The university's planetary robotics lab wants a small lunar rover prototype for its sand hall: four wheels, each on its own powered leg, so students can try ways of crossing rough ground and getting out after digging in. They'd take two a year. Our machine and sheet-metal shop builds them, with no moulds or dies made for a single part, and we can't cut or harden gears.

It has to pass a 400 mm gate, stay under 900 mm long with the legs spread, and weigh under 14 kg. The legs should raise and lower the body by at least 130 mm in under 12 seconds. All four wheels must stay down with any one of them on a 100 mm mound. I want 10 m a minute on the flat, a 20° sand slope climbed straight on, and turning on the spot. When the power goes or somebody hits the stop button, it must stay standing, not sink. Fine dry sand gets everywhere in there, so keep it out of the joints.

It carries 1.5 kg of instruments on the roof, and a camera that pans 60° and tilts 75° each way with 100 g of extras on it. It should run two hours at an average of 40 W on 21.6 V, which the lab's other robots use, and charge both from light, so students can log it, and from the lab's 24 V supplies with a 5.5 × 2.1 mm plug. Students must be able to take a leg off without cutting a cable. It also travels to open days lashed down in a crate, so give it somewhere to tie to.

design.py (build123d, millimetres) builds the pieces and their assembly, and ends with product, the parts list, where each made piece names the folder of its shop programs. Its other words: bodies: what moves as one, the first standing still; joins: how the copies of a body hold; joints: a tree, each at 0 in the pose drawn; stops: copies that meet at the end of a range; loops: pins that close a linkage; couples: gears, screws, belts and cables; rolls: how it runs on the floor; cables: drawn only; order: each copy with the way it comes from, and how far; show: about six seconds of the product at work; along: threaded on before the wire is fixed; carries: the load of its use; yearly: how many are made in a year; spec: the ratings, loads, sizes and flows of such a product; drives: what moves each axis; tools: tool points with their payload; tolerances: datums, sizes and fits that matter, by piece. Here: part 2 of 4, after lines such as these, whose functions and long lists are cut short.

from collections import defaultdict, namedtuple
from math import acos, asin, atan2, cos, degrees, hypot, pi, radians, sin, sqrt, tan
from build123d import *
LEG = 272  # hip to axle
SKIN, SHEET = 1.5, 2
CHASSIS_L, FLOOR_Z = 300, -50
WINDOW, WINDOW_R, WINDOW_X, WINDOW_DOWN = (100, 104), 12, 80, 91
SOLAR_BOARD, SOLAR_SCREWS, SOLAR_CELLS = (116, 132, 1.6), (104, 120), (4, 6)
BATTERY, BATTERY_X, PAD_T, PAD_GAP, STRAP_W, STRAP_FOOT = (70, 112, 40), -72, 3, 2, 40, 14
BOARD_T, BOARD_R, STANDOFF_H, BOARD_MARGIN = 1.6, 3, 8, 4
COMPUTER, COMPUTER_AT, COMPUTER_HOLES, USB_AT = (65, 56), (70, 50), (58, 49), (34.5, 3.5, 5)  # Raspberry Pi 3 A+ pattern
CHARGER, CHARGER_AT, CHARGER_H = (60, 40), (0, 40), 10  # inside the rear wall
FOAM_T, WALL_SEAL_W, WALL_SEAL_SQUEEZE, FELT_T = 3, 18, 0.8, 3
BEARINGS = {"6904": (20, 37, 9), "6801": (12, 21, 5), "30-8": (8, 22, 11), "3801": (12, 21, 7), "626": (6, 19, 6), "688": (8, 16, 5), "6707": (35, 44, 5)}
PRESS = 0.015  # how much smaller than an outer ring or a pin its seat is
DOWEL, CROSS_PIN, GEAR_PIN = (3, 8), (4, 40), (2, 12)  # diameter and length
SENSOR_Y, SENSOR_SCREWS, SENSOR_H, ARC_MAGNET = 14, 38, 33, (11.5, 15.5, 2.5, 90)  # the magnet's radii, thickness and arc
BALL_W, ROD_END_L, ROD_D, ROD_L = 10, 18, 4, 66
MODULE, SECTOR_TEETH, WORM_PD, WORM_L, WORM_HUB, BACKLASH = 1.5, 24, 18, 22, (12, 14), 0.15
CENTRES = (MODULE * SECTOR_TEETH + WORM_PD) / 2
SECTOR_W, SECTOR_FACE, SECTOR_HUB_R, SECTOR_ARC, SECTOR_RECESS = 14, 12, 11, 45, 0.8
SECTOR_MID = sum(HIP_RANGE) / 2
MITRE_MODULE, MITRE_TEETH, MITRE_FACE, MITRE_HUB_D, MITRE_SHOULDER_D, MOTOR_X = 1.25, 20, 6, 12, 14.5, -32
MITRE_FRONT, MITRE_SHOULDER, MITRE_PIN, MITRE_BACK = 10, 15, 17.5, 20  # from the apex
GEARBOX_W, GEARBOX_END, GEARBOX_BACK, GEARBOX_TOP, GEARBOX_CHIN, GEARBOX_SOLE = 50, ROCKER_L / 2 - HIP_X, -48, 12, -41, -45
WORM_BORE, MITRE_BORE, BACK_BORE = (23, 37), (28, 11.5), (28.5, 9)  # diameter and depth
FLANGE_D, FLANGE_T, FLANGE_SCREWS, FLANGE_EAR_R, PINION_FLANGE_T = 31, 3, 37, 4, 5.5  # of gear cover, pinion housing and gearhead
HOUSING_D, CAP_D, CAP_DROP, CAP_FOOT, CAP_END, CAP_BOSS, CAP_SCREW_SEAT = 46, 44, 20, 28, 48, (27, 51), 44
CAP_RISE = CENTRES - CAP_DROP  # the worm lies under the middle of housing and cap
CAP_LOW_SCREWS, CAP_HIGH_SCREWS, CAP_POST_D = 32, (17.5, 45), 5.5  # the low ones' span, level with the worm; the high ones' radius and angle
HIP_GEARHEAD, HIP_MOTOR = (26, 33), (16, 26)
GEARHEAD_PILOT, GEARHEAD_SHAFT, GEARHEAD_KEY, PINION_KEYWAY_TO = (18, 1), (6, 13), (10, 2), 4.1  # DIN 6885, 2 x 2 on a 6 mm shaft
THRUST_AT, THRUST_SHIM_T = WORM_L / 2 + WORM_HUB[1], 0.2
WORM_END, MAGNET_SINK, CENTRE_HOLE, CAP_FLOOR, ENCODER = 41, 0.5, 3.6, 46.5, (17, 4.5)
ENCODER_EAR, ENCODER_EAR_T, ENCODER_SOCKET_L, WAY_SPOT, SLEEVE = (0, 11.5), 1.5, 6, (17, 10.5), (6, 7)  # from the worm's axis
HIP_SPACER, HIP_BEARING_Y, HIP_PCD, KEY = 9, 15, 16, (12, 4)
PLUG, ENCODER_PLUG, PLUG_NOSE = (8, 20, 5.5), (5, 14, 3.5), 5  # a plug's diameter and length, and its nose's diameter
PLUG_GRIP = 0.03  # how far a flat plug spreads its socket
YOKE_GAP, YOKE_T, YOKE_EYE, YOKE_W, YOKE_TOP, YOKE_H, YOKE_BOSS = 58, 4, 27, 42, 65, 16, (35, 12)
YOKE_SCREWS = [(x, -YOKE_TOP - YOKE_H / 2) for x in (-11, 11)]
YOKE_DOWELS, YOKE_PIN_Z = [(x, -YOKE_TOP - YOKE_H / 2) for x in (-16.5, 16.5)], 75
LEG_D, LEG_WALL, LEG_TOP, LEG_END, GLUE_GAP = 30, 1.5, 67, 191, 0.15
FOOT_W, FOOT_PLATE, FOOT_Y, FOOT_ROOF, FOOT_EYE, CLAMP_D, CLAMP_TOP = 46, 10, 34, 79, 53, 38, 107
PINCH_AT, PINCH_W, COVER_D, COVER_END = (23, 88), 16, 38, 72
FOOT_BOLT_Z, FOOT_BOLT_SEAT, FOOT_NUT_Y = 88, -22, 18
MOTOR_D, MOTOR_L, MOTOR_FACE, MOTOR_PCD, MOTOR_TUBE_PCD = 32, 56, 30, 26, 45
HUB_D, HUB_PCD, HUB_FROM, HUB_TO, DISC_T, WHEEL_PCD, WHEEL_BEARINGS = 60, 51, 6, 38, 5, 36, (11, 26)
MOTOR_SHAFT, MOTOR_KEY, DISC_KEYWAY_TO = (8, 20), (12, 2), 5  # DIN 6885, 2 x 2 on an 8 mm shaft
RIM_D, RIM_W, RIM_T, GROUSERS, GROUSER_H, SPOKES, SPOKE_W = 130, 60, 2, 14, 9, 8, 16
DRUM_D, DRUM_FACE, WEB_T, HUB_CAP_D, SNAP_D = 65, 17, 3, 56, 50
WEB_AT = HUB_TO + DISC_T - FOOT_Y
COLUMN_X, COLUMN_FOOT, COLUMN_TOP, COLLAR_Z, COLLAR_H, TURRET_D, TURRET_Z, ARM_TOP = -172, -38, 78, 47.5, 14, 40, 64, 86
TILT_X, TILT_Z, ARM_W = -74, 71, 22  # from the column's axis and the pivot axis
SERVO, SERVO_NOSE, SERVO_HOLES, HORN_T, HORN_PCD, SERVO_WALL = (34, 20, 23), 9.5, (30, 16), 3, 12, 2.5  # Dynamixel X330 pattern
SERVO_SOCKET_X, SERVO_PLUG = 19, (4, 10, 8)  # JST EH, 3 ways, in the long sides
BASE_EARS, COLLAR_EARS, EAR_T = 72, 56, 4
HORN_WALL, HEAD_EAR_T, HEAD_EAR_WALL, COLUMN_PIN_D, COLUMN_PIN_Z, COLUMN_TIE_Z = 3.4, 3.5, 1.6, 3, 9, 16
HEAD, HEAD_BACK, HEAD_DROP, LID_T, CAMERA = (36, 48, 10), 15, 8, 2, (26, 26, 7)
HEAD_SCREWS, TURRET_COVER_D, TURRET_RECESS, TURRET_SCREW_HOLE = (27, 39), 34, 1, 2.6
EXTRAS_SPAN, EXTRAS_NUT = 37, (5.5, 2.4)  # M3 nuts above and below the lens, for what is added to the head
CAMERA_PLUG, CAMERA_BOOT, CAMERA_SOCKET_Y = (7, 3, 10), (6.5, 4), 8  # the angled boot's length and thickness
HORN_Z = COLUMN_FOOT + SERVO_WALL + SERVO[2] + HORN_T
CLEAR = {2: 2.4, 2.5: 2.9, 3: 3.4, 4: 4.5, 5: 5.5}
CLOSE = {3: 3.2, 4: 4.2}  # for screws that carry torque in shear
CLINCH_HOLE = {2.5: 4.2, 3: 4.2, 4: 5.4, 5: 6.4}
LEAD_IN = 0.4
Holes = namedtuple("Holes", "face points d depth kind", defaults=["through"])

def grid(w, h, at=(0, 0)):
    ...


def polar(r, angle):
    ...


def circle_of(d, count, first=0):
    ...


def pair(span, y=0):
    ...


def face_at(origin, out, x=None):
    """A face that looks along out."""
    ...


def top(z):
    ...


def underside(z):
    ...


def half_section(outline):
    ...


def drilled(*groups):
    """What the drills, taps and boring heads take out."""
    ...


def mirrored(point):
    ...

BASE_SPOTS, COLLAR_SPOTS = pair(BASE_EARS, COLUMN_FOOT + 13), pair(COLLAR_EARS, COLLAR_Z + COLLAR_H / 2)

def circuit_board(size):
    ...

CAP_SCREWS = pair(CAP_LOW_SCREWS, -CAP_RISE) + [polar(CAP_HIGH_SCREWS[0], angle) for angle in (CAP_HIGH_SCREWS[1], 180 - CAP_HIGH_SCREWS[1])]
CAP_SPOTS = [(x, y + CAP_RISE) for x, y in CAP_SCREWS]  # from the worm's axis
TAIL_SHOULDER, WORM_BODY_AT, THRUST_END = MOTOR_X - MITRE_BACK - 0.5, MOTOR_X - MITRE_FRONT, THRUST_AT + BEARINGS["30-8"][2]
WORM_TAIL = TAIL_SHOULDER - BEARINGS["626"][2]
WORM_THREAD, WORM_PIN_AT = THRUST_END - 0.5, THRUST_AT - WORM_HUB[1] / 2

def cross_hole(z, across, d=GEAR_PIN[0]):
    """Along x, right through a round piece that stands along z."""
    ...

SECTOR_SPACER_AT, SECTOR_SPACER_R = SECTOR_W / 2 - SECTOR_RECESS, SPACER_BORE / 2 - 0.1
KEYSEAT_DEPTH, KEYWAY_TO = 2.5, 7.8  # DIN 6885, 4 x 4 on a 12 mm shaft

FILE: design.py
def eared(d, start):
    """A round flange with an ear for a screw on each side, along x."""
    tangent = degrees(acos((d / 2 - FLANGE_EAR_R) / (FLANGE_SCREWS / 2)))
    root, ear = Vector(polar(d / 2, tangent)), Vector(FLANGE_SCREWS / 2, 0) + Vector(polar(FLANGE_EAR_R, tangent))
    with BuildSketch(top(start)) as flange:
        with BuildLine():
            for k in (1, -1):
                ThreePointArc((k * ear.X, -k * ear.Y), (k * (FLANGE_SCREWS / 2 + FLANGE_EAR_R), 0), ear * k)
                Line(ear * k, root * k)
                ThreePointArc(root * k, (0, k * d / 2), (-k * root.X, k * root.Y))
                Line((-k * root.X, k * root.Y), (-k * ear.X, k * ear.Y))
        make_face()
    return flange.sketch


FLANGE_BLANK_R = FLANGE_SCREWS / 2 + FLANGE_EAR_R + 0.5
COVER_R, COVER_DEPTH, COVER_SPIGOT, COVER_WALL, COVER_SEAT_R = BACK_BORE[0] / 2 - 0.01, GEARBOX_BACK - WORM_TAIL + 0.5, 2, 1.5, BEARINGS["626"][1] / 2
GEAR_COVER = [(COVER_R - COVER_WALL, -COVER_SPIGOT), (COVER_R, -COVER_SPIGOT, 0.3), (COVER_R, 0), (FLANGE_BLANK_R, 0), (FLANGE_BLANK_R, FLANGE_T),
              (COVER_SEAT_R + COVER_WALL, FLANGE_T), (COVER_SEAT_R + COVER_WALL, COVER_DEPTH + COVER_WALL, 0.5), (0, COVER_DEPTH + COVER_WALL), (0, COVER_DEPTH),
              (COVER_SEAT_R, COVER_DEPTH), (COVER_SEAT_R, 0, LEAD_IN), (COVER_R - COVER_WALL, 0)]
COVER_HOLES = [Holes(underside(0), pair(FLANGE_SCREWS), CLEAR[3], FLANGE_T)]


def make_gear_cover():  # shuts the mitre gears' chamber; the worm's tail bearing floats in its H7 seat
    with BuildPart() as cover:
        revolve(half_section(GEAR_COVER), Axis.Z)
        extrude(eared(FLANGE_D, -COVER_SPIGOT), amount=COVER_SPIGOT + COVER_DEPTH + COVER_WALL, mode=Mode.INTERSECT)
        add(drilled(*COVER_HOLES), mode=Mode.SUBTRACT)
    return cover.part


PINION_SPIGOT, PINION_SPIGOT_R = -CENTRES - MITRE_SHOULDER - GEARBOX_SOLE, MITRE_BORE[0] / 2 - 0.01
PINION_SEAT, PINION_SEAT_R = PINION_SPIGOT - BEARINGS["3801"][2], (BEARINGS["3801"][1] - PRESS) / 2
PINION_HOUSING = [(GEARHEAD_PILOT[0] / 2, -PINION_FLANGE_T, 0.3), (FLANGE_BLANK_R, -PINION_FLANGE_T), (FLANGE_BLANK_R, 0), (PINION_SPIGOT_R, 0),
                  (PINION_SPIGOT_R, PINION_SPIGOT, LEAD_IN), (PINION_SEAT_R, PINION_SPIGOT, LEAD_IN), (PINION_SEAT_R, PINION_SEAT), (GEARHEAD_PILOT[0] / 2, PINION_SEAT)]
PINION_JOURNAL_D = 12.01  # m5, for the 3801 bearing
PINION_HOUSING_HOLES = [Holes(underside(-PINION_FLANGE_T), pair(FLANGE_SCREWS), CLEAR[3], PINION_FLANGE_T)]


def make_pinion_housing():  # from the block's sole; its double-row bearing carries the pinion, so that the gearhead gives torque only
    with BuildPart() as housing:
        revolve(half_section(PINION_HOUSING), Axis.Z)
        extrude(eared(FLANGE_D, -PINION_FLANGE_T), amount=PINION_FLANGE_T + PINION_SPIGOT, mode=Mode.INTERSECT)
        add(drilled(*PINION_HOUSING_HOLES), mode=Mode.SUBTRACT)
    return housing.part


HOUSING_FACE, HOUSING_SPIGOT, NECK_R, NECK_END = GEARBOX_END + 4, GEARBOX_END - 3, 13, THRUST_END - 1.5
THRUST_SEAT_R, THRUST_LAND_R, HOUSING_BLANK_R = BEARINGS["30-8"][1] / 2, 9.5, HOUSING_D / 2 + CAP_RISE + 0.5
THRUST_HOUSING = [(THRUST_LAND_R, HOUSING_SPIGOT), (WORM_BORE[0] / 2 - 0.02, HOUSING_SPIGOT, 0.4), (WORM_BORE[0] / 2 - 0.02, GEARBOX_END), (HOUSING_BLANK_R, GEARBOX_END),
                  (HOUSING_BLANK_R, HOUSING_FACE), (NECK_R - 0.05, HOUSING_FACE), (NECK_R - 0.05, NECK_END, 0.4), (THRUST_SEAT_R, NECK_END, 0.4),
                  (THRUST_SEAT_R, THRUST_AT), (THRUST_LAND_R, THRUST_AT)]
HOUSING_HOLES = [Holes(underside(GEARBOX_END), [(x, -y) for x, y in spots], d, HOUSING_FACE - GEARBOX_END)
                 for spots, d in ((CAP_SPOTS, CLEAR[3]), ([WAY_SPOT], ENCODER_PLUG[0] + 0.5))]
ENCODER_CAP = [(0, HOUSING_FACE), (CAP_D / 2, HOUSING_FACE), (CAP_D / 2, CAP_END, 0.7), (CAP_BOSS[0] / 2, CAP_END), (CAP_BOSS[0] / 2, CAP_BOSS[1], 1), (0, CAP_BOSS[1])]
CAP_HOLES = [Holes(top(CAP_END), CAP_SCREWS, CLEAR[3], CAP_END - HOUSING_FACE), Holes(top(CAP_END), CAP_SCREWS, 6, CAP_END - CAP_SCREW_SEAT, "flat")]
ENCODER_FACE = CAP_FLOOR - ENCODER[1]
CAP_MOUTH, CAP_LEDGE = (face_at((0, -CAP_RISE, z), (0, 0, -1)) for z in (HOUSING_FACE, ENCODER_FACE))  # on the worm's axis
CAP_BORES = [Holes(CAP_MOUTH, [(0, 0)], 2 * THRUST_LAND_R, ENCODER_FACE - HOUSING_FACE, "flat"), Holes(CAP_LEDGE, [(0, 0)], ENCODER[0] + 0.1, ENCODER[1], "flat"),
             Holes(CAP_MOUTH, [(0, 0)], 2 * NECK_R, THRUST_END + THRUST_SHIM_T - HOUSING_FACE, "seat")]
CAP_EAR_HOLES = [Holes(CAP_MOUTH, [(0, -ENCODER_EAR[1])], 8, ENCODER_FACE - HOUSING_FACE, "flat"), Holes(CAP_LEDGE, [(0, -ENCODER_EAR[1])], 3, 5.5, "tap")]
CAP_SLOT, CAP_SLOT_W = ((0, 0), (WAY_SPOT[0], -WAY_SPOT[1])), ENCODER_PLUG[0] + 1


def housing_rim():
    with BuildSketch(top(HOUSING_SPIGOT)) as rim:
        with Locations((0, CAP_RISE)):
            Circle(HOUSING_D / 2)
    return rim.sketch


def make_thrust_housing():  # from the worm's axis
    with BuildPart() as housing:
        revolve(half_section(THRUST_HOUSING), Axis.Z)
        extrude(housing_rim(), amount=NECK_END - HOUSING_SPIGOT, mode=Mode.INTERSECT)
        add(drilled(*HOUSING_HOLES), mode=Mode.SUBTRACT)
    return housing.part


def cap_posts():
    """The cap stands on a post round each screw; the high ones run out to the rim."""
    with BuildSketch(top(HOUSING_FACE)) as posts:
        with Locations(CAP_SCREWS[:2]):
            Circle(CAP_POST_D / 2)
        for spot in CAP_SCREWS[2:]:
            SlotCenterPoint(Vector(spot).normalized() * CAP_D / 2, spot, CAP_POST_D)
    return posts.sketch


def make_cap_seal():  # the dark band between housing and cap: foam, squeezed by a third; it closes round the encoder's plug
    with BuildPart() as seal:
        with BuildSketch():
            with Locations((0, CAP_RISE)):
                Circle(CAP_D / 2)
            Circle(NECK_R - 0.05, mode=Mode.SUBTRACT)
            Rectangle(CAP_LOW_SCREWS, CAP_POST_D, mode=Mode.SUBTRACT)
            with Locations(WAY_SPOT):
                Circle(ENCODER_PLUG[0] / 2, mode=Mode.SUBTRACT)
            add(Pos(0, CAP_RISE, -HOUSING_FACE) * cap_posts(), mode=Mode.SUBTRACT)
        extrude(amount=FOAM_T)
    return seal.part


def make_encoder_cap():  # from its own axis; its posts take the screws' preload, and a shim on its inner step takes up the thrust bearing's end play
    with BuildPart() as cap:
        revolve(half_section(ENCODER_CAP), Axis.Z)
        with Locations((0, 0, CAP_FOOT)):
            Box(2 * CAP_D, 2 * CAP_D, CAP_FOOT, align=(Align.CENTER, Align.CENTER, Align.MAX), mode=Mode.SUBTRACT)
        extrude(cap_posts(), amount=CAP_FOOT - HOUSING_FACE)
        revolve(half_section(ENCODER_CAP), Axis.Z, mode=Mode.INTERSECT)
        for holes in CAP_HOLES + CAP_BORES + CAP_EAR_HOLES:
            add(drilled(holes), mode=Mode.SUBTRACT)
        with BuildSketch(CAP_MOUTH):
            SlotCenterPoint(Vector(CAP_SLOT[1]) / 2, CAP_SLOT[1], CAP_SLOT_W)  # for the encoder's socket
        extrude(amount=HOUSING_FACE - CAP_FLOOR, mode=Mode.SUBTRACT)
    return cap.part


# ================================================================ Leg
PLATE_FOOT_HOLES = Holes(top(YOKE_T), YOKE_SCREWS, CLOSE[4], YOKE_T)
OUTER_PLATE_HOLES = [Holes(top(YOKE_T), [(0, 0)], 8, YOKE_T, "ream through"), Holes(top(YOKE_T), circle_of(HIP_PCD, 6), CLOSE[3], YOKE_T), PLATE_FOOT_HOLES]
OUTER_PLATE_DOWELS = Holes(top(YOKE_T), circle_of(HIP_PCD, 2, 90) + YOKE_DOWELS, DOWEL[0], YOKE_T, "ream through")  # the dowels carry the hip's torque
INNER_PLATE_HOLES = [Holes(top(YOKE_T), [(0, 0)], 12, YOKE_T, "ream through"), PLATE_FOOT_HOLES]


def yoke_plate_outline():
    with BuildSketch() as outline:
        Circle(YOKE_EYE / 2)
        eye = polar(YOKE_EYE / 2, 7)
        half = [(YOKE_W / 2, -YOKE_TOP - YOKE_H), (YOKE_W / 2, 3 - YOKE_TOP), eye]
        Polygon(*half, *map(mirrored, reversed(half)), align=None)
        fillet(outline.vertices().group_by(Axis.Y)[0], 4)
        with BuildSketch(mode=Mode.SUBTRACT) as window:
            Polygon((-14, 3 - YOKE_TOP), (14, 3 - YOKE_TOP), (8.5, -18), (-8.5, -18), align=None)
            fillet(window.vertices(), 4)
    return outline.sketch


def make_outer_yoke_plate():
    with BuildPart() as plate:
        extrude(yoke_plate_outline(), amount=YOKE_T)
        add(drilled(*OUTER_PLATE_HOLES, OUTER_PLATE_DOWELS), mode=Mode.SUBTRACT)
    return plate.part


def make_inner_yoke_plate():
    with BuildPart() as plate:
        extrude(yoke_plate_outline(), amount=YOKE_T)
        add(drilled(*INNER_PLATE_HOLES), mode=Mode.SUBTRACT)
    return plate.part


YOKE_DEPTH = YOKE_H + YOKE_BOSS[1]
YOKE_SIDES = [face_at((0, side * YOKE_GAP / 2, YOKE_TOP), (0, side, 0), (-side, 0, 0)) for side in (-1, 1)]
YOKE_BLOCK_HOLES = {
    "socket": [Holes(underside(-YOKE_DEPTH), [(0, 0)], 10, YOKE_DEPTH),
               Holes(underside(-YOKE_DEPTH), [(0, 0)], LEG_D + GLUE_GAP, YOKE_DEPTH + YOKE_TOP - LEG_TOP, "seat")],
    "left": [Holes(YOKE_SIDES[0], YOKE_SCREWS, 4, 9.5, "tap")],
    "dowels": [Holes(YOKE_SIDES[0], YOKE_DOWELS, DOWEL[0] - PRESS, DOWEL[1] - YOKE_T, "ream")],
    "right": [Holes(YOKE_SIDES[1], YOKE_SCREWS, 4, 9.5, "tap")],
    "pin": [Holes(face_at((side * YOKE_W / 2, 0, YOKE_TOP - YOKE_PIN_Z), (side, 0, 0)), [(0, 0)], CROSS_PIN[0], (YOKE_W - LEG_D) / 2 + 1) for side in (-1, 1)]}


def make_yoke_block():
    with BuildPart() as block:
        Box(YOKE_W, YOKE_GAP, YOKE_H, align=(Align.CENTER, Align.CENTER, Align.MAX))
        Cylinder(YOKE_BOSS[0] / 2, YOKE_DEPTH, align=(Align.CENTER, Align.CENTER, Align.MAX))
        for groups in YOKE_BLOCK_HOLES.values():
            for holes in groups:
                add(drilled(holes), mode=Mode.SUBTRACT)
    return block.part


def round_tube(length):
    with BuildPart() as tube:
        with BuildSketch():
            Circle(LEG_D / 2)
            Circle(LEG_D / 2 - LEG_WALL, mode=Mode.SUBTRACT)
        extrude(amount=length)
    return tube.part


def wall_holes(z, d, x, y):
    """Through both walls of a tube, along (x, y)."""
    return [Holes(face_at((side * x * LEG_D / 2, side * y * LEG_D / 2, z), (side * x, side * y, 0)), [(0, 0)], d, 2 * LEG_WALL) for side in (-1, 1)]


LEG_TUBE_HOLES = wall_holes(LEG_END - YOKE_PIN_Z, CROSS_PIN[0], 1, 0) + wall_holes(LEG_END - LEG + FOOT_BOLT_Z, CLOSE[4], 0, 1)


def make_leg_tube():  # the yoke's pin and the foot's bolt set the wheel's direction
    with BuildPart() as tube:
        add(round_tube(LEG_END - LEG_TOP))
        add(drilled(*LEG_TUBE_HOLES), mode=Mode.SUBTRACT)
    return tube.part


FOOT_BACK, FOOT_TOP, CABLE_Y, PINCH_NUT_Y = FOOT_Y + FOOT_PLATE, FOOT_ROOF + FOOT_PLATE, 64.5, 7.5


def make_left_foot():  # from the axle; its clamp's ear looks toward the rover's middle
    with BuildPart() as foot:
        with BuildSketch(Plane.YZ) as knee:
            Polygon((-CLAMP_D / 2 - 2, FOOT_ROOF), (FOOT_Y, FOOT_ROOF), (FOOT_Y, 0), (FOOT_BACK, 0), (FOOT_BACK, FOOT_TOP), (-CLAMP_D / 2 - 2, FOOT_TOP), align=None)
            fillet(knee.vertices().filter_by_position(Axis.X, FOOT_Y, FOOT_BACK).filter_by_position(Axis.Y, FOOT_ROOF, FOOT_TOP), 3)
        extrude(amount=FOOT_W / 2, both=True)
        for z, d in ((FOOT_TOP, FOOT_W - 5), (CLAMP_TOP, CLAMP_D - 2)):
            with BuildSketch(top(z)):
                Circle(d / 2)
        loft()
        with BuildSketch(Plane.YZ):
            Polygon((10, FOOT_TOP), (FOOT_BACK - 4, FOOT_TOP), (17, CLAMP_TOP - 3), (10, CLAMP_TOP - 3), align=None)
        extrude(amount=5, both=True)
        with BuildSketch(Plane.XZ.offset(-PINCH_W / 2 - 7)):
            with Locations((PINCH_AT[0] - 2, PINCH_AT[1] + 1)):
                RectangleRounded(20, 20, 4)
        extrude(amount=PINCH_W + 7)
        with BuildSketch(Plane.XZ.offset(-FOOT_Y)):
            Circle(FOOT_EYE / 2)
        extrude(amount=-FOOT_PLATE)
        with Locations(face_at((0, FOOT_BACK, 0), (0, 1, 0))):
            Cylinder(COVER_D / 2, COVER_END - FOOT_BACK, align=(Align.CENTER, Align.CENTER, Align.MIN))
        fillet(foot.edges().group_by(Axis.Y)[-1], 2)
        bolt_seat = face_at((0, FOOT_BOLT_SEAT, FOOT_BOLT_Z), (0, -1, 0))
        with Locations(bolt_seat):
            Cylinder(5, 6, align=(Align.CENTER, Align.CENTER, Align.MAX))
        inboard = face_at((0, FOOT_Y, 0), (0, -1, 0))
        for holes in (Holes(inboard, [(0, 0)], MOTOR_D + 1.5, COVER_END - FOOT_Y - 2, "flat"), Holes(inboard, [(0, 0)], 35.4, 3.5, "seat"),
                      Holes(inboard, circle_of(MOTOR_TUBE_PCD, 4, 45), CLEAR[3], FOOT_PLATE),
                      Holes(top(CLAMP_TOP), [(0, 0)], LEG_D, CLAMP_TOP + LEG_END - LEG, "seat"), Holes(top(CLAMP_TOP), [(0, 0)], LEG_D - 6, CLAMP_TOP - FOOT_ROOF),
                      Holes(face_at((0, -25, 0), (0, -1, 0)), [PINCH_AT], CLEAR[4], 41),
                      Holes(face_at((0, -25, 0), (0, -1, 0)), [PINCH_AT], 9.5, 25 - PINCH_W / 2, "flat"),
                      Holes(bolt_seat, [(0, 0)], CLOSE[4], FOOT_NUT_Y + 6 - FOOT_BOLT_SEAT), Holes(top(COVER_D / 2 + 1), [(0, CABLE_Y)], PLUG[0] + 0.3, 6)):
            add(drilled(holes), mode=Mode.SUBTRACT)
        with Locations((PINCH_AT[0] - 4.4, PINCH_NUT_Y, PINCH_AT[1])):
            Box(20, 3.6, 7.3, align=(Align.MIN, Align.MIN, Align.CENTER), mode=Mode.SUBTRACT)  # traps the nut
        with Locations((0, FOOT_NUT_Y, FOOT_BOLT_Z + 4.4)):
            Box(7.3, 3.6, 20, align=(Align.CENTER, Align.MIN, Align.MAX), mode=Mode.SUBTRACT)  # traps the bolt's nut
        Box(40, 1.5, 2 * CLAMP_TOP, align=(Align.MIN, Align.CENTER, Align.CENTER), mode=Mode.SUBTRACT)  # the clamp's slit
    return foot.part


def make_right_foot():
    with BuildPart() as foot:
        add(mirror(make_left_foot(), Plane.YZ, mode=Mode.PRIVATE))
    return foot.part


# ================================================================ Wheel drive, outward from the foot
TUBE_FLANGE, TUBE_END, CLIP_AT, CLIP_GROOVE, WHEEL_SEAL = 5, MOTOR_FACE + 5, WHEEL_BEARINGS[1] + 5, (33, 1.6), (37, 47, 4)
MOTOR_TUBE = [(MOTOR_D / 2 + 0.1, -3, 0.3), (17.5, -3, 0.3), (17.5, 0), (26, 0, 0.4), (26, TUBE_FLANGE, 0.4), (WHEEL_SEAL[0] / 2, TUBE_FLANGE),
              (WHEEL_SEAL[0] / 2, WHEEL_BEARINGS[0], 0.3),
              (17.5, WHEEL_BEARINGS[0]), (17.5, CLIP_AT), (CLIP_GROOVE[0] / 2, CLIP_AT), (CLIP_GROOVE[0] / 2, CLIP_AT + CLIP_GROOVE[1]),
              (17.5, CLIP_AT + CLIP_GROOVE[1]), (17.5, TUBE_END, 0.5),
              (10, TUBE_END, 0.3), (10, MOTOR_FACE), (MOTOR_D / 2 + 0.1, MOTOR_FACE)]
MOTOR_TUBE_HOLES = [Holes(top(TUBE_END), circle_of(MOTOR_PCD, 4), CLEAR[3], TUBE_END - MOTOR_FACE),
                    Holes(underside(0), circle_of(MOTOR_TUBE_PCD, 4, 45), 3, TUBE_FLANGE, "tap through")]
HUB_SEAT_R = (BEARINGS["6707"][1] - PRESS) / 2
SEAL_SEAT_R, SEAL_FLOOR = WHEEL_SEAL[1] / 2 - 0.05, WHEEL_BEARINGS[0] - 0.5
WHEEL_HUB = [(SEAL_SEAT_R, HUB_FROM, 0.4), (HUB_D / 2, HUB_FROM, 0.5), (HUB_D / 2, HUB_TO, 0.5), (HUB_SEAT_R, HUB_TO, 0.4),
             (HUB_SEAT_R, WHEEL_BEARINGS[1]), (21, WHEEL_BEARINGS[1]), (21, WHEEL_BEARINGS[0] + 5), (HUB_SEAT_R, WHEEL_BEARINGS[0] + 5),
             (HUB_SEAT_R, SEAL_FLOOR, 0.3), (SEAL_SEAT_R, SEAL_FLOOR)]
WHEEL_HUB_HOLES = [Holes(top(HUB_TO), circle_of(HUB_PCD, 4), 3, 8, "tap")]
DISC_FACE, DISC_BOSS_R, DISC_END, DISC_BORE_R = HUB_TO + DISC_T, 8, 50, MOTOR_SHAFT[0] / 2 + 0.015
DRIVE_DISC = [(DISC_BORE_R, HUB_TO - 1, 0.3), (HUB_SEAT_R - 0.02, HUB_TO - 1, 0.3), (HUB_SEAT_R - 0.02, HUB_TO), (HUB_D / 2, HUB_TO, 0.3),
              (HUB_D / 2, DISC_FACE, 0.3), (DISC_BOSS_R, DISC_FACE), (DISC_BOSS_R, DISC_END, 0.5), (DISC_BORE_R, DISC_END, 0.3)]
DRIVE_DISC_HOLES = [Holes(top(DISC_FACE), circle_of(HUB_PCD, 4), CLEAR[3], DISC_T, "sunk"),
                    Holes(top(DISC_FACE), circle_of(WHEEL_PCD, 4, 45), 4, DISC_T + 1, "tap through")]


def make_motor_tube():
    with BuildPart() as tube:
        revolve(half_section(MOTOR_TUBE), Axis.Z)
        add(drilled(*MOTOR_TUBE_HOLES), mode=Mode.SUBTRACT)
    return tube.part


def make_wheel_hub():
    with BuildPart() as hub:
        revolve(half_section(WHEEL_HUB), Axis.Z)
        add(drilled(*WHEEL_HUB_HOLES), mode=Mode.SUBTRACT)
    return hub.part


def make_drive_disc():
    with BuildPart() as disc:
        revolve(half_section(DRIVE_DISC), Axis.Z)
        add(drilled(*DRIVE_DISC_HOLES), mode=Mode.SUBTRACT)
        Box(DISC_KEYWAY_TO, MOTOR_KEY[1], DISC_END, align=(Align.MIN, Align.CENTER, Align.MIN), mode=Mode.SUBTRACT)
    return disc.part


# ================================================================ Wheel
WHEEL_R, SNAP_AT = RIM_D / 2 + GROUSER_H, DRUM_FACE - 2


def make_wheel():
    with BuildPart() as spoke:
        with BuildSketch(Plane.XZ):
            root, tip = DRUM_D / 2 - 1, RIM_D / 2 - 1
            Polygon((root, DRUM_FACE - SPOKE_W), (tip, RIM_W / 2 - SPOKE_W), (tip, RIM_W / 2), (root, DRUM_FACE), align=None)
        extrude(amount=1.5, both=True)
    with BuildPart() as wheel:
        with BuildSketch():
            Circle(RIM_D / 2)
            with PolarLocations(RIM_D / 2 + GROUSER_H / 2 - 0.5, GROUSERS):
                SlotOverall(GROUSER_H + 1, RIM_T)
            Circle(RIM_D / 2 - RIM_T, mode=Mode.SUBTRACT)
        extrude(amount=RIM_W / 2, both=True)
        skirt, web, snap = HUB_FROM + 2 - FOOT_Y, WEB_AT + WEB_T, SNAP_D / 2
        revolve(half_section([(HUB_D / 2 + 0.4, skirt, 0.5), (DRUM_D / 2, skirt), (DRUM_D / 2, DRUM_FACE, 0.5), (snap, DRUM_FACE, 0.5), (snap, SNAP_AT),
                              (snap + 1.1, SNAP_AT - 0.7), (snap + 1.1, web),
                              (DISC_BOSS_R + 0.2, web), (DISC_BOSS_R + 0.2, WEB_AT, 0.5), (HUB_D / 2 + 0.4, WEB_AT)]), Axis.Z)
        with PolarLocations(0, SPOKES):
            add(spoke.part)
        add(drilled(Holes(top(web), circle_of(WHEEL_PCD, 4, 45), CLEAR[4], WEB_T)), mode=Mode.SUBTRACT)
    return wheel.part


SNAP_FINGERS, FINGER_ARC, BARB_ARC, BARB, FINGER_T, FINGER_DEPTH, SLIT = 4, 34, 10, 0.7, 1.4, 4.6, 0.8

def make_hub_cap():  # four fingers, cut free along its ring, snap into the wheel's drum
    ring, catch = SNAP_D / 2 - 0.2, SNAP_AT - DRUM_FACE
    tip = SNAP_D / 2 + BARB
    with BuildPart() as barb:
        revolve(half_section([(ring - 0.5, -FINGER_DEPTH), (ring, -FINGER_DEPTH), (tip, catch - 1), (tip, catch - 0.6), (ring, catch), (ring - 0.5, catch)]), Axis.Z,
                BARB_ARC)
    with BuildPart() as slit:
        revolve(half_section([(ring - 2, -SLIT), (ring + 1, -SLIT), (ring + 1, 0), (ring - 2, 0)]), Axis.Z, FINGER_ARC)
        with Locations((ring, 0, 0)):
            Box(4, SLIT, FINGER_DEPTH, align=(Align.CENTER, Align.MAX, Align.MAX))
    with BuildPart() as cap:
        revolve(half_section([(0, 0), (ring - FINGER_T, 0), (ring - FINGER_T, -FINGER_DEPTH), (ring, -FINGER_DEPTH), (ring, 0), (HUB_CAP_D / 2, 0),
                              (HUB_CAP_D / 2, 2, 0.7), (0, 2)]), Axis.Z)
        with PolarLocations(0, SNAP_FINGERS):
            add(barb.part)
            add(slit.part, mode=Mode.SUBTRACT)
    return cap.part


# ================================================================ Camera column
WALL_GAP = -CHASSIS_L / 2 - COLUMN_X
SERVO_MID = SERVO[0] / 2 - SERVO_NOSE
SERVO_SPOTS, HORN_SPOTS = grid(*SERVO_HOLES, (SERVO_MID, 0)), circle_of(HORN_PCD, 4)
BUSH_D, PLUG_FLOOR = 34, 2
# The bush floats in the collar; its flange lies between collar and turret.
COLUMN_BUSH = [(LEG_D / 2 + 0.1, 0, 0.3), (BUSH_D / 2, 0, 0.3), (BUSH_D / 2, COLLAR_H), (BUSH_D / 2 + 2, COLLAR_H), (BUSH_D / 2 + 2, COLLAR_H + 1.5),
               (LEG_D / 2 + 0.1, COLLAR_H + 1.5, 0.3)]
COLUMN_PIN_HOLES = wall_holes(COLUMN_PIN_Z - PLUG_FLOOR, COLUMN_PIN_D, 1, 0) + wall_holes(TILT_Z - HORN_Z - PLUG_FLOOR, CROSS_PIN[0], 0, 1)


def make_column_base():  # holds the pan servo
    with BuildPart() as base:
        height = SERVO_WALL + SERVO[2]
        with BuildSketch() as outline:
            Polygon((-15, -16), (WALL_GAP, -16), (WALL_GAP, 28), (-15, 28), align=None)
            fillet(outline.vertices().group_by(Axis.X)[0], 6)
            with Locations((WALL_GAP - EAR_T / 2, 0)):
                Rectangle(EAR_T, BASE_EARS + 12)
        extrude(amount=height)
        with Locations((0, SERVO_MID, SERVO_WALL)):
            Box(SERVO[1] + 0.5, SERVO[0] + 0.5, height, align=(Align.CENTER, Align.CENTER, Align.MIN), mode=Mode.SUBTRACT)
        with Locations((0, SERVO_SOCKET_X, SERVO_WALL + 4)):
            Box(20, 10, height, align=(Align.MAX, Align.CENTER, Align.MIN), mode=Mode.SUBTRACT)  # open in front of the servo's socket
        add(drilled(Holes(top(SERVO_WALL), [(y, x) for x, y in SERVO_SPOTS], CLEAR[2], SERVO_WALL),
                    Holes(face_at((WALL_GAP, 0, -COLUMN_FOOT), (1, 0, 0)), BASE_SPOTS, CLEAR[4], EAR_T)), mode=Mode.SUBTRACT)
    return base.part


def make_column_plug():  # joins the column to the pan servo's horn
    with BuildPart() as plug:
        spigot = LEG_D / 2 - LEG_WALL - 0.15
        revolve(half_section([(0, 0), (LEG_D / 2, 0), (LEG_D / 2, PLUG_FLOOR), (spigot, PLUG_FLOOR), (spigot, 14, 0.6), (spigot - 2.5, 14),
                              (spigot - 2.5, HORN_WALL), (0, HORN_WALL)]), Axis.Z)
        add(drilled(Holes(top(HORN_WALL), HORN_SPOTS, CLEAR[2], HORN_WALL), Holes(face_at((LEG_D / 2, 0, COLUMN_PIN_Z), (1, 0, 0)), [(0, 0)], COLUMN_PIN_D, LEG_D)),
            mode=Mode.SUBTRACT)
    return plug.part


def make_column():
    with BuildPart() as column:
        add(round_tube(COLUMN_TOP - HORN_Z - PLUG_FLOOR))
        add(drilled(*COLUMN_PIN_HOLES), mode=Mode.SUBTRACT)
    return column.part


def make_column_collar():
    with BuildPart() as collar:
        with BuildSketch():
            Circle(TURRET_D / 2)
            Rectangle(WALL_GAP, TURRET_D - 2, align=(Align.MIN, Align.CENTER))
            with Locations((WALL_GAP - EAR_T / 2, 0)):
                Rectangle(EAR_T, COLLAR_EARS + 12)
        extrude(amount=COLLAR_H)
        add(drilled(Holes(top(COLLAR_H), [(0, 0)], BUSH_D + 0.3, COLLAR_H, "seat"), Holes(face_at((WALL_GAP, 0, -COLLAR_Z), (1, 0, 0)), COLLAR_SPOTS, CLEAR[4],
                                                                                          EAR_T)), mode=Mode.SUBTRACT)
    return collar.part


def make_column_bush():
    with BuildPart() as bush:
        revolve(half_section(COLUMN_BUSH), Axis.Z)
    return bush.part


ARM_WAYS = (TILT_X + SERVO_SOCKET_X, TILT_X + 38)  # the tilt servo's lead leaves by the first and goes down through the second, set back beyond the head's reach


def make_camera_arm():  # from the column's axis, at the height of the tilt axis
    with BuildPart() as arm:
        roof, tail, half = ARM_TOP - TILT_Z, TILT_X - SERVO_NOSE + SERVO[0] + SERVO_WALL, SERVO[1] / 2 + 3
        with Locations((0, 0, TURRET_Z - TILT_Z)):
            Cylinder(TURRET_D / 2, ARM_TOP - TURRET_Z, align=(Align.CENTER, Align.CENTER, Align.MIN))
        fillet(arm.edges().group_by(Axis.Z)[-1], 1.5)
        with BuildSketch(Plane.XZ):
            Polygon((tail - 1, -half), (tail + 3, -half), (-30, -1), (0, -1), (0, roof - 2), (tail - 1, half), align=None)
        extrude(amount=ARM_W / 2, both=True)
        with BuildSketch(Plane.XZ.offset(-SERVO[2] / 2)) as nose:
            Polygon((TILT_X - SERVO_NOSE - 1, -half), (tail, -half), (tail, half), (TILT_X - SERVO_NOSE - 1, half), align=None)
            fillet(nose.vertices().group_by(Axis.X)[0], 6)
        extrude(amount=SERVO[2] + SERVO_WALL)
        with BuildSketch(Plane.XZ.offset(-SERVO[2] / 2)):
            with Locations((tail - SERVO_WALL + 0.25, 0)):
                Rectangle(50, SERVO[1] + 0.5, align=(Align.MAX, Align.CENTER))
            with Locations((TILT_X - 4.5, 0)):
                Rectangle(10, 2 * half, align=(Align.MAX, Align.CENTER))
        extrude(amount=SERVO[2], mode=Mode.SUBTRACT)
        add(drilled(Holes(underside(TURRET_Z - TILT_Z), [(0, 0)], LEG_D + 0.3, COLUMN_TOP - TURRET_Z, "seat"),
                    Holes(top(roof), [(0, 0)], TURRET_COVER_D + 0.4, TURRET_RECESS, "flat"), Holes(top(roof), [(0, 0)], 1.7, ARM_TOP - COLUMN_TOP),
                    Holes(face_at((TILT_X, -SERVO[2] / 2, 0), (0, 1, 0)), SERVO_SPOTS, CLEAR[2], SERVO_WALL),
                    Holes(face_at((0, -TURRET_D / 2, 0), (0, -1, 0)), [(0, 0)], CROSS_PIN[0], TURRET_D)), mode=Mode.SUBTRACT)
        with Locations((ARM_WAYS[0], -SERVO_PLUG[1] / 2 - 2, 0)):
            Box(10, ARM_W, roof, align=(Align.CENTER, Align.MIN, Align.MIN), mode=Mode.SUBTRACT)  # open over the servo's socket
        with BuildSketch():
            with Locations((ARM_WAYS[1], 0)):
                SlotOverall(SERVO_PLUG[1] + 3, SERVO_PLUG[0] + 2, rotation=90)  # the plug passes
        extrude(amount=roof, both=True, mode=Mode.SUBTRACT)
    return arm.part


def make_turret_cover():
    with BuildPart() as cover:
        with BuildSketch():
            Circle(TURRET_COVER_D / 2)
            Circle(TURRET_SCREW_HOLE / 2, mode=Mode.SUBTRACT)
        extrude(amount=SKIN)
    return cover.part


HEAD_FACE = face_at((-HEAD_BACK - HEAD[2], 0, -HEAD_DROP), (-1, 0, 0))
HEAD_EAR_Y = SERVO[2] / 2 + HORN_T
EXTRAS_SPOTS = [(0, y) for y, _ in pair(EXTRAS_SPAN)]
CAMERA_SOCKET = face_at((CAMERA[0] / 2, CAMERA_SOCKET_Y, -CAMERA[2] / 2), (1, 0, 0))  # in the side, so that its plug is clear of the arm at any tilt


def make_camera_head():  # from the tilt axis; its ear is flush with its side, and passes the hood's edge
    with BuildPart() as head:
        with BuildSketch(HEAD_FACE):
            RectangleRounded(*HEAD[:2], 3)
        extrude(amount=-HEAD[2])
        with BuildSketch(Plane.XZ.offset(-HEAD_EAR_Y)):
            Circle(10)
            Rectangle(HEAD_BACK + HEAD[2] - 2, 20, align=(Align.MAX, Align.CENTER))
        extrude(amount=-HEAD_EAR_T)
        with BuildSketch(HEAD_FACE):
            Rectangle(CAMERA[0] + 0.5, CAMERA[1] + 0.5)
        extrude(amount=-CAMERA[2], mode=Mode.SUBTRACT)
        with BuildSketch(HEAD_FACE):
            with Locations(EXTRAS_SPOTS):
                RegularPolygon(EXTRAS_NUT[0] / 2 + 0.1, 6, major_radius=False)
        extrude(amount=-EXTRAS_NUT[1] - 0.1, mode=Mode.SUBTRACT)  # the lid traps the extras' nuts in here
        with BuildSketch(HEAD_FACE):
            with Locations((CAMERA[0] / 2, CAMERA_SOCKET_Y)):
                Rectangle(HEAD[0], CAMERA_PLUG[0] + 1, align=(Align.MIN, Align.CENTER))  # open round the camera's plug
        extrude(amount=-HEAD[2], mode=Mode.SUBTRACT)
        ear = face_at((0, HEAD_EAR_Y + HEAD_EAR_T, 0), (0, 1, 0))
        for holes in (Holes(HEAD_FACE, EXTRAS_SPOTS, CLEAR[3], 7, "flat"), Holes(HEAD_FACE, grid(*HEAD_SCREWS), 1.7, 7, "flat"), Holes(ear, HORN_SPOTS, CLEAR[2], HEAD_EAR_T),
                      Holes(ear, HORN_SPOTS, 4.3, HEAD_EAR_T - HEAD_EAR_WALL, "flat")):
            add(drilled(holes), mode=Mode.SUBTRACT)
    return head.part


def make_camera_lid():
    with BuildPart() as lid:
        with BuildSketch():
            RectangleRounded(*HEAD[:2], 3)
            Circle(6.3, mode=Mode.SUBTRACT)
            with Locations(grid(*HEAD_SCREWS)):
                Circle(1.3, mode=Mode.SUBTRACT)
            with Locations(EXTRAS_SPOTS):
                Circle(CLEAR[3] / 2, mode=Mode.SUBTRACT)
        extrude(amount=LID_T)
    return lid.part


# ================================================================ Bought parts
def turned(outline, *groups):
    with BuildPart() as part:
        revolve(half_section(outline), Axis.Z)
        for holes in groups:
            add(drilled(holes), mode=Mode.SUBTRACT)
    return part.part


def make_ring(bore, outside, length, start=0):
    return turned([(bore / 2, start), (outside / 2, start), (outside / 2, start + length), (bore / 2, start + length)])


def make_pin(d, length, c=0.2):
    return turned([(0, 0), (d / 2, 0, c), (d / 2, length, c), (0, length)])


def make_inner_ring(size):
    bore, outside, width = BEARINGS[size]
    return make_ring(bore, bore + 0.32 * (outside - bore), width)


def make_outer_ring(size):
    bore, outside, width = BEARINGS[size]
    shield, land = (bore + 0.32 * (outside - bore)) / 2 + 0.05, (outside - 0.32 * (outside - bore)) / 2
    return turned([(shield, 0.3), (land, 0.3), (land, 0), (outside / 2, 0), (outside / 2, width), (land, width), (land, width - 0.3), (shield, width - 0.3)])


HEADS = {"ISO7380": {3: (5.7, 1.65, 2), 4: (7.6, 2.2, 2.5), 5: (9.5, 2.75, 3)}, "ISO4762": {2: (3.8, 2, 1.5), 2.5: (4.5, 2.5, 2), 3: (5.5, 3, 2.5), 4: (7, 4, 3),
                                                                                            5: (8.5, 5, 4)},
         "ISO10642": {3: (6.72, 0, 2)}, "TAPPING": {2.2: (4.2, 1.8, 1.3)}}


def make_screw(standard, d, length):
    across, high, key = HEADS[standard][d]
    head = {"ISO7380": [(d / 2, 0), (across / 2, 0), (across / 2, 0.15 * high), (0.42 * across, 0.6 * high), (0.25 * across, high)],
            "ISO10642": [(d / 2, (d - across) / 2), (across / 2, 0)]}.get(standard, [(d / 2, 0), (across / 2, 0), (across / 2, high, 0.2)])
    with BuildPart() as screw:
        revolve(half_section([(0, -length), (d / 2, -length, 0.12 * d), *head, (0, high)]), Axis.Z)
        with BuildSketch(top(high)):
            RegularPolygon(key / 2, 6, major_radius=False)
        extrude(amount=-0.4 * d, mode=Mode.SUBTRACT)
    return screw.part


def make_hex_screw(d, length, flats, high):
    with BuildPart() as screw:
        revolve(half_section([(0, -length), (d / 2, -length, 0.12 * d), (d / 2, 0), (0, 0)]), Axis.Z)
        with BuildSketch():
            RegularPolygon(flats / 2, 6, major_radius=False)
        extrude(amount=high)
    return screw.part


def make_nut(d, flats, high, collar=0):
    with BuildPart() as nut:
        with BuildSketch():
            RegularPolygon(flats / 2, 6, major_radius=False)
        extrude(amount=high)
        Cylinder(0.47 * flats, high + collar, align=(Align.CENTER, Align.CENTER, Align.MIN))
        Cylinder(d / 2, 3 * (high + collar), mode=Mode.SUBTRACT)
    return nut.part


def make_clinch_nut(d, across, high):
    return turned([(d / 2, -0.9), (CLINCH_HOLE[d] / 2, -0.9), (CLINCH_HOLE[d] / 2, 0), (across / 2, 0), (across / 2, high), (d / 2, high)])


def make_circlip(bore, outside, thickness):  # without lugs
    with BuildPart() as clip:
        with BuildSketch():
            Circle(outside / 2)
            Circle(bore / 2, mode=Mode.SUBTRACT)
            Rectangle(outside, 4, align=(Align.MIN, Align.CENTER), mode=Mode.SUBTRACT)
        extrude(amount=thickness)
    return clip.part


def make_lip_seal(bore, outside, width):
    lip, rim = bore / 2, outside / 2
    return turned([(lip + 0.6, 0), (rim, 0), (rim, width), (rim - 1.2, width), (rim - 1.2, 1.2), (lip + 1.4, 1.2), (lip + 1.2, width - 1), (lip, width - 1),
                   (lip, width - 2)])


def make_key():
    with BuildPart() as key:
        Box(*KEY, KEY[1], align=(Align.CENTER, Align.CENTER, Align.MIN))
        chamfer(key.edges().filter_by(Axis.Z), 0.5)
    return key.part


def make_arc_magnet():
    inner, outer, thick, arc = ARC_MAGNET
    with BuildPart() as magnet:
        revolve(half_section([(inner, 0), (outer, 0), (outer, thick), (inner, thick)]), Axis.Z, arc)
    return magnet.part


WORM_LEAD, WORM_R, FLANK = pi * MODULE, WORM_PD / 2 + MODULE, tan(radians(20))


def half_thread(r):
    """Half the width of the worm's thread, at radius r."""
    return WORM_LEAD / 4 - (r - WORM_PD / 2) * FLANK


def make_worm():  # single start, right hand
    root, clear = WORM_R - 2.25 * MODULE, WORM_R + 0.3
    with BuildPart() as groove:
        with BuildSketch(Plane.XZ):
            Polygon((root, half_thread(root)), (clear, half_thread(clear)), (clear, WORM_LEAD - half_thread(clear)), (root, WORM_LEAD - half_thread(root)), align=None)
        sweep(path=Wire([Edge.make_helix(WORM_LEAD, WORM_LEAD, WORM_PD / 2)]), is_frenet=True)
    with BuildPart() as worm:
        revolve(half_section([(4, -WORM_L / 2), (WORM_R, -WORM_L / 2), (WORM_R, WORM_L / 2), (WORM_HUB[0] / 2, WORM_L / 2), (WORM_HUB[0] / 2, THRUST_AT, 0.7),
                              (4, THRUST_AT)]), Axis.Z)
        for turn in range(-4, 3):
            add(Pos(0, 0, turn * WORM_LEAD) * groove.part, mode=Mode.SUBTRACT)
        add(drilled(cross_hole(WORM_PIN_AT, WORM_HUB[0])), mode=Mode.SUBTRACT)
    return worm.part


SECTOR_PITCH_R = MODULE * SECTOR_TEETH / 2
SECTOR_R = SECTOR_PITCH_R + 1.5 * MODULE


def sector_flank(z, side):
    """From root to tip, the flank that the worm touches in the plane z."""
    deepest, rise, points = sqrt((WORM_R + MODULE / 4) ** 2 - z ** 2) - WORM_PD / 2, WORM_LEAD / 2 / pi, []
    for share in (0.15, 0.4, 0.6, 0.8, 1):
        depth = deepest - share * (deepest + 1.3 * MODULE)
        r = hypot(WORM_PD / 2 + depth, z)
        along = side * (half_thread(r) + BACKLASH / 2) + rise * asin(z / r)
        contact = depth / (side * FLANK * (WORM_PD / 2 + depth) / r + rise * z / r ** 2)
        points.append((hypot(contact, SECTOR_PITCH_R - depth), degrees(atan2(contact, SECTOR_PITCH_R - depth) - (contact - along) / SECTOR_PITCH_R)))
    return [polar(SECTOR_PITCH_R - deepest, points[0][1]), *(polar(*p) for p in points)]


def make_worm_sector():  # a stock throated wheel, which its supplier bores, keys and cuts down to six teeth
    with BuildPart() as gap:
        for k in range(-2, 3):
            z = k * (SECTOR_FACE + 1) / 4
            with BuildSketch(top(z)):
                with BuildLine():
                    left, right = sector_flank(z, -1), sector_flank(z, 1)
                    Polyline(right[1], right[0], left[0], left[1])
                    Spline(left[1:])
                    Line(left[-1], right[-1])
                    Spline(right[:0:-1])
                make_face()
        loft()
    with BuildPart() as sector:
        with BuildSketch(Plane.XZ):
            Rectangle(SECTOR_R, SECTOR_FACE, align=(Align.MIN, Align.CENTER))
            with Locations((CENTRES, 0)):
                Circle(WORM_PD / 2 - MODULE, mode=Mode.SUBTRACT)
        revolve(axis=Axis.Z, revolution_arc=2 * SECTOR_ARC)
        for angle in range(0, 2 * SECTOR_ARC + 1, 360 // SECTOR_TEETH):
            add(Rot(0, 0, angle) * gap.part, mode=Mode.SUBTRACT)
        Cylinder(SECTOR_HUB_R, SECTOR_W)
        for face in (top(SECTOR_W / 2), underside(-SECTOR_W / 2)):
            add(drilled(Holes(face, [(0, 0)], 2 * SECTOR_SPACER_R + 0.1, SECTOR_RECESS, "flat")), mode=Mode.SUBTRACT)
            add(drilled(Holes(face.offset(-SECTOR_RECESS), [(0, 0)], 12, SECTOR_W / 2, "seat")), mode=Mode.SUBTRACT)
        with Locations(Rot(0, 0, SECTOR_ARC - SECTOR_MID)):
            Box(KEYWAY_TO, KEY[1], SECTOR_W, align=(Align.MIN, Align.CENTER, Align.CENTER), mode=Mode.SUBTRACT)
    return sector.part


def half_gap(teeth, r, play):
    """Half the angle of the gap between involute teeth of module 1, at radius r."""
    involute = lambda angle: tan(angle) - angle
    base = teeth / 2 * cos(radians(20))
    return degrees((pi / 2 + play) / teeth - involute(radians(20)) + involute(acos(base / max(r, base))))


def mitre_blank(bore, hub_d, back):
    """A stock mitre gear; its apex is the origin."""
    cone, virtual = MITRE_MODULE * MITRE_TEETH / 2 / cos(pi / 4), MITRE_TEETH / cos(pi / 4)
    on_cone = lambda rise, share: (share * (cone + rise * MITRE_MODULE) * cos(pi / 4), -share * (cone - rise * MITRE_MODULE) * cos(pi / 4))
    flank = [((cone + rise * MITRE_MODULE) / (cone - rise * MITRE_MODULE), half_gap(virtual, virtual / 2 + rise, BACKLASH) / cos(pi / 4))
             for rise in (-1.25, -0.8, -0.4, 0, 0.4, 0.8, 1.25)]
    with BuildPart() as gap:
        for depth in (MITRE_FRONT / 2, MITRE_SHOULDER):
            with BuildSketch(top(-depth)):
                Polygon(*[polar(depth * r, -half) for r, half in flank], *[polar(depth * r, half) for r, half in reversed(flank)], align=None)
        loft(ruled=True)
    with BuildPart() as gear:
        toe, heel = on_cone(1, 1 - MITRE_FACE / cone), on_cone(-2, 1)
        revolve(half_section([(bore / 2, -back, 0.3), (hub_d / 2, -back, 0.3), (hub_d / 2, -MITRE_SHOULDER), (MITRE_SHOULDER_D / 2, -MITRE_SHOULDER),
                              (MITRE_SHOULDER_D / 2, heel[1]), heel, on_cone(1, 1), toe, (toe[0] - toe[1] - MITRE_FRONT, -MITRE_FRONT), (bore / 2, -MITRE_FRONT)]), Axis.Z)
        add([Rot(0, 0, (k + 0.5) * 360 / MITRE_TEETH) * gap.part for k in range(MITRE_TEETH)], mode=Mode.SUBTRACT)
    return gear.part


def make_mitre_gear():
    with BuildPart() as gear:
        add(mitre_blank(8, MITRE_HUB_D, MITRE_BACK))
        add(drilled(cross_hole(-MITRE_PIN, MITRE_HUB_D)), mode=Mode.SUBTRACT)
    return gear.part


def make_mitre_pinion():  # its hub is the journal of its bearing, and the gearhead's shaft is an easy fit in it
    with BuildPart() as pinion:
        back = MITRE_SHOULDER + BEARINGS["3801"][2]
        add(mitre_blank(GEARHEAD_SHAFT[0] + 0.06, PINION_JOURNAL_D, back))
        Box(PINION_KEYWAY_TO, GEARHEAD_KEY[1], back, align=(Align.MIN, Align.CENTER, Align.MAX), mode=Mode.SUBTRACT)
    return pinion.part


def make_keyed_shaft(size, key, keyway_to):  # a gearmotor's, with its key
    with BuildPart() as shaft:
        r, length = size[0] / 2, size[1]
        revolve(half_section([(0, -8), (r, -8), (r, length, 0.3), (0, length)]), Axis.Z)
        with Locations((0, 0, length - 0.5)):
            Box(keyway_to - 0.2, key[1] - 0.02, key[0], align=(Align.MIN, Align.CENTER, Align.MAX))
    return shaft.part


def make_hip_gearhead():
    with BuildPart() as head:
        r, length, pilot = HIP_GEARHEAD[0] / 2, HIP_GEARHEAD[1], GEARHEAD_PILOT[0] / 2 - 0.01
        extrude(Rot(0, 0, 90) * eared(HIP_GEARHEAD[0] + 1, -FLANGE_T), amount=FLANGE_T)
        revolve(half_section([(0, -length), (r, -length, 0.8), (r, 0), (pilot, 0), (pilot, GEARHEAD_PILOT[1], 0.2), (0, GEARHEAD_PILOT[1])]), Axis.Z)
        add(drilled(Holes(top(2), [(0, 0)], GEARHEAD_SHAFT[0] + 0.06, 10.05), Holes(top(0), [(0, y) for y, _ in pair(FLANGE_SCREWS)], CLEAR[3], FLANGE_T)),
            mode=Mode.SUBTRACT)
    return head.part


def make_plug(d, length, nose):  # round and keyed, from its shoulder; slim enough to be drawn through the pivot's liner
    return turned([(0, -PLUG_NOSE), (nose / 2, -PLUG_NOSE, 0.3), (nose / 2, 0), (d / 2, 0, 0.3), (d / 2, length, 0.7), (0, length)])


def socket(face, plug):
    return Holes(face, [(0, 0)], plug[2], PLUG_NOSE + 0.3, "flat")


ENCODER_SOCKET = face_at((*WAY_SPOT, ENCODER_FACE - ENCODER_SOCKET_L), (0, 0, -1))


def make_hip_encoder():  # from the worm's axis: one tab carries its socket, in line with the cable's way, and one its screw
    with BuildPart() as encoder:
        with BuildSketch(top(ENCODER_FACE)):
            Circle(ENCODER[0] / 2)
            SlotCenterPoint(Vector(WAY_SPOT) / 2, WAY_SPOT, ENCODER_PLUG[0] + 0.6)
        extrude(amount=ENCODER[1])
        with Locations(ENCODER_SOCKET):
            Cylinder(ENCODER_PLUG[0] / 2, ENCODER_SOCKET_L, align=(Align.CENTER, Align.CENTER, Align.MAX))
        with BuildSketch(top(ENCODER_FACE)):
            SlotCenterPoint(Vector(ENCODER_EAR) - Vector(0, 2), ENCODER_EAR, 5.5)
        extrude(amount=-ENCODER_EAR_T)
        add(drilled(socket(ENCODER_SOCKET, ENCODER_PLUG), Holes(underside(ENCODER_FACE), [(0, 0)], 6, 1.5, "flat"),
                    Holes(top(ENCODER_FACE), [ENCODER_EAR], CLOSE[3], ENCODER_EAR_T)), mode=Mode.SUBTRACT)
    return encoder.part


HIP_SOCKET = face_at((-HIP_MOTOR[0] / 2 - 3, 4.5, -HIP_GEARHEAD[1] - HIP_MOTOR[1] + 5), (0, 1, 0))


def make_hip_motor():
    with BuildPart() as motor:
        r, start, end = HIP_MOTOR[0] / 2, -HIP_GEARHEAD[1], -HIP_GEARHEAD[1] - HIP_MOTOR[1]
        revolve(half_section([(0, end - 3), (5, end - 3, 1), (5, end), (r, end, 1), (r, start), (0, start)]), Axis.Z)
        with Locations(HIP_SOCKET):
            Box(8, 8, 9, align=(Align.CENTER, Align.CENTER, Align.MAX))
        add(drilled(socket(HIP_SOCKET, PLUG)), mode=Mode.SUBTRACT)
    return motor.part


WHEEL_SOCKET_R = 14
WHEEL_SOCKET = face_at((0, WHEEL_SOCKET_R, FOOT_Y - MOTOR_FACE - CABLE_Y), (0, 1, 0))  # under the hole in the foot's cover


def make_wheel_motor():
    with BuildPart() as motor:
        revolve(half_section([(0, -MOTOR_L), (MOTOR_D / 2, -MOTOR_L, 1), (MOTOR_D / 2, 0, 0.3), (9.97, 0), (9.97, 2, 0.3), (0, 2)]), Axis.Z)
        with Locations(WHEEL_SOCKET):
            Box(10, 9, WHEEL_SOCKET_R, align=(Align.CENTER, Align.CENTER, Align.MAX))
        add(drilled(Holes(top(2), [(0, 0)], MOTOR_SHAFT[0] + 0.06, 10.05), Holes(top(0), circle_of(MOTOR_PCD, 4), 3, 6), socket(WHEEL_SOCKET, PLUG)), mode=Mode.SUBTRACT)
    return motor.part


SERVO_SOCKETS = [face_at((SERVO_SOCKET_X, side * SERVO[1] / 2, SERVO[2] / 2), (0, side, 0)) for side in (-1, 1)]


def make_flat_plug(size):
    with BuildPart() as plug:
        with Locations((0, 0, -PLUG_NOSE)):
            Box(*size, align=(Align.CENTER, Align.CENTER, Align.MIN))
    return plug.part


CAMERA_TAIL = CAMERA_PLUG[2] - PLUG_NOSE


def make_camera_plug():  # angled, so that its lead leaves backward, within the head's width
    with BuildPart() as plug:
        add(make_flat_plug(CAMERA_PLUG))
        with Locations((0, 0, CAMERA_TAIL)):
            Box(CAMERA_PLUG[0], *CAMERA_BOOT, align=(Align.CENTER, Align.MAX, Align.MAX))
    return plug.part


def make_servo_case():
    with BuildPart() as case:
        with BuildSketch():
            with Locations((SERVO_MID, 0)):
                RectangleRounded(*SERVO[:2], 1.5)
        extrude(amount=SERVO[2])
        add(drilled(Holes(top(SERVO[2]), [(0, 0)], 8.06, 8.05), Holes(underside(0), SERVO_SPOTS, 2, 6.5)), mode=Mode.SUBTRACT)
        with Locations(SERVO_SOCKETS):
            Box(SERVO_PLUG[0] - PLUG_GRIP, SERVO_PLUG[1], PLUG_NOSE, align=(Align.CENTER, Align.CENTER, Align.MAX), mode=Mode.SUBTRACT)
    return case.part


def make_servo_horn():
    face = SERVO[2] + HORN_T
    return turned([(0, SERVO[2] - 8), (4, SERVO[2] - 8), (4, SERVO[2] + 0.2), (8, SERVO[2] + 0.2), (8, face), (0, face)], Holes(top(face), HORN_SPOTS, 2, HORN_T))


def make_camera():
    with BuildPart() as camera:
        Box(*CAMERA, align=(Align.CENTER, Align.CENTER, Align.MAX))
        revolve(half_section([(0, 0), (6, 0), (6, 4, 0.5), (4, 4), (3, 3), (0, 3)]), Axis.Z)
        with Locations(CAMERA_SOCKET):
            Box(CAMERA_PLUG[0], CAMERA_PLUG[1] - PLUG_GRIP, PLUG_NOSE, align=(Align.CENTER, Align.CENTER, Align.MAX), mode=Mode.SUBTRACT)
    return camera.part


BALL_R = 3.75


def make_rod_end_ball():
    with BuildPart() as ball:
        Sphere(BALL_R)
        Cylinder(2.4, BALL_W)
        Cylinder(1.5, BALL_W, mode=Mode.SUBTRACT)
    return ball.part


def make_rod_end_eye():
    with BuildPart() as eye:
        Cylinder(5.5, 4)
        with BuildSketch(Plane.XY):
            Polygon((4.2, 0), (4.2, 2), (8, 3.4), (ROD_END_L, 3.4), (ROD_END_L, ROD_D / 2), (8, ROD_D / 2), (8, 0), align=None)
        revolve(axis=Axis.X)
        Sphere(BALL_R + 0.03, mode=Mode.SUBTRACT)
    return eye.part


SOLAR_BOX = (24, 14, 8)


def make_solar_board():
    with BuildPart() as board:
        with BuildSketch():
            RectangleRounded(*SOLAR_BOARD[:2], 3)
            with Locations(grid(*SOLAR_SCREWS)):
                Circle(CLEAR[4] / 2, mode=Mode.SUBTRACT)
        extrude(amount=SOLAR_BOARD[2])
        with Locations((0, 25, SOLAR_BOARD[2])):
            Box(*SOLAR_BOX, align=(Align.CENTER, Align.CENTER, Align.MIN))  # junction box
    return board.part


def make_solar_cells():  # joined by their ribbons
    with BuildPart() as cells:
        step = WINDOW[0] / SOLAR_CELLS[0], (WINDOW[1] + 2) / SOLAR_CELLS[1]
        with BuildSketch():
            with GridLocations(*step, *SOLAR_CELLS):
                Rectangle(step[0] - 1.4, step[1] - 3)
            with GridLocations(step[0], 0, SOLAR_CELLS[0], 1):
                Rectangle(1, WINDOW[1] - 10)
            with Locations((0, step[1] / 2)):
                Rectangle(WINDOW[0] - 10, 1)
            RectangleRounded(WINDOW[0] - 0.6, WINDOW[1] - 0.6, WINDOW_R, mode=Mode.INTERSECT)
        extrude(amount=-0.8)
    return cells.part


def make_battery():
    with BuildPart() as battery:
        Box(*BATTERY, align=(Align.CENTER, Align.CENTER, Align.MIN))
        fillet(battery.edges().filter_by(Axis.X), 4)
    return battery.part


USB_SOCKET, USB_SHELL, USB_GRIP = face_at(USB_AT, (1, 0, 0)), (12, 4.5, 9), (16, 24, 12)  # USB-A


def make_computer():
    with BuildPart() as computer:
        with BuildSketch():
            RectangleRounded(*COMPUTER, 3)
            with Locations(grid(*COMPUTER_HOLES)):
                Circle(1.35, mode=Mode.SUBTRACT)
        extrude(amount=BOARD_T)
        for at, size in (((USB_AT[0] - 7, USB_AT[1]), (14, 14.5, 7)), ((0, -24.5), (50, 5, 8)), ((-2, 0), (15, 15, 7))):
            with Locations((*at, BOARD_T)):
                Box(*size, align=(Align.CENTER, Align.CENTER, Align.MIN))
        with Locations(USB_SOCKET):
            Box(USB_SHELL[0], USB_SHELL[1] - PLUG_GRIP, USB_SHELL[2], align=(Align.CENTER, Align.CENTER, Align.MAX), mode=Mode.SUBTRACT)
    return computer.part


def make_usb_plug():  # angled upward, so that it stays within the floor's bay
    with BuildPart() as plug:
        Box(*USB_SHELL, align=(Align.CENTER, Align.CENTER, Align.MAX))
        with Locations((0, -4, 0)):
            Box(*USB_GRIP, align=(Align.CENTER, Align.MIN, Align.MIN))
    return plug.part


def make_charger():  # a heat sink over the converter, and a row of plug-in terminals
    with BuildPart() as charger:
        add(circuit_board(CHARGER))
        for y, size in ((4, (40, 22, CHARGER_H)), (4 - CHARGER[1] / 2, (36, 8, CHARGER_H))):
            with Locations((0, y, BOARD_T)):
                Box(*size, align=(Align.CENTER, Align.CENTER, Align.MIN))
    return charger.part
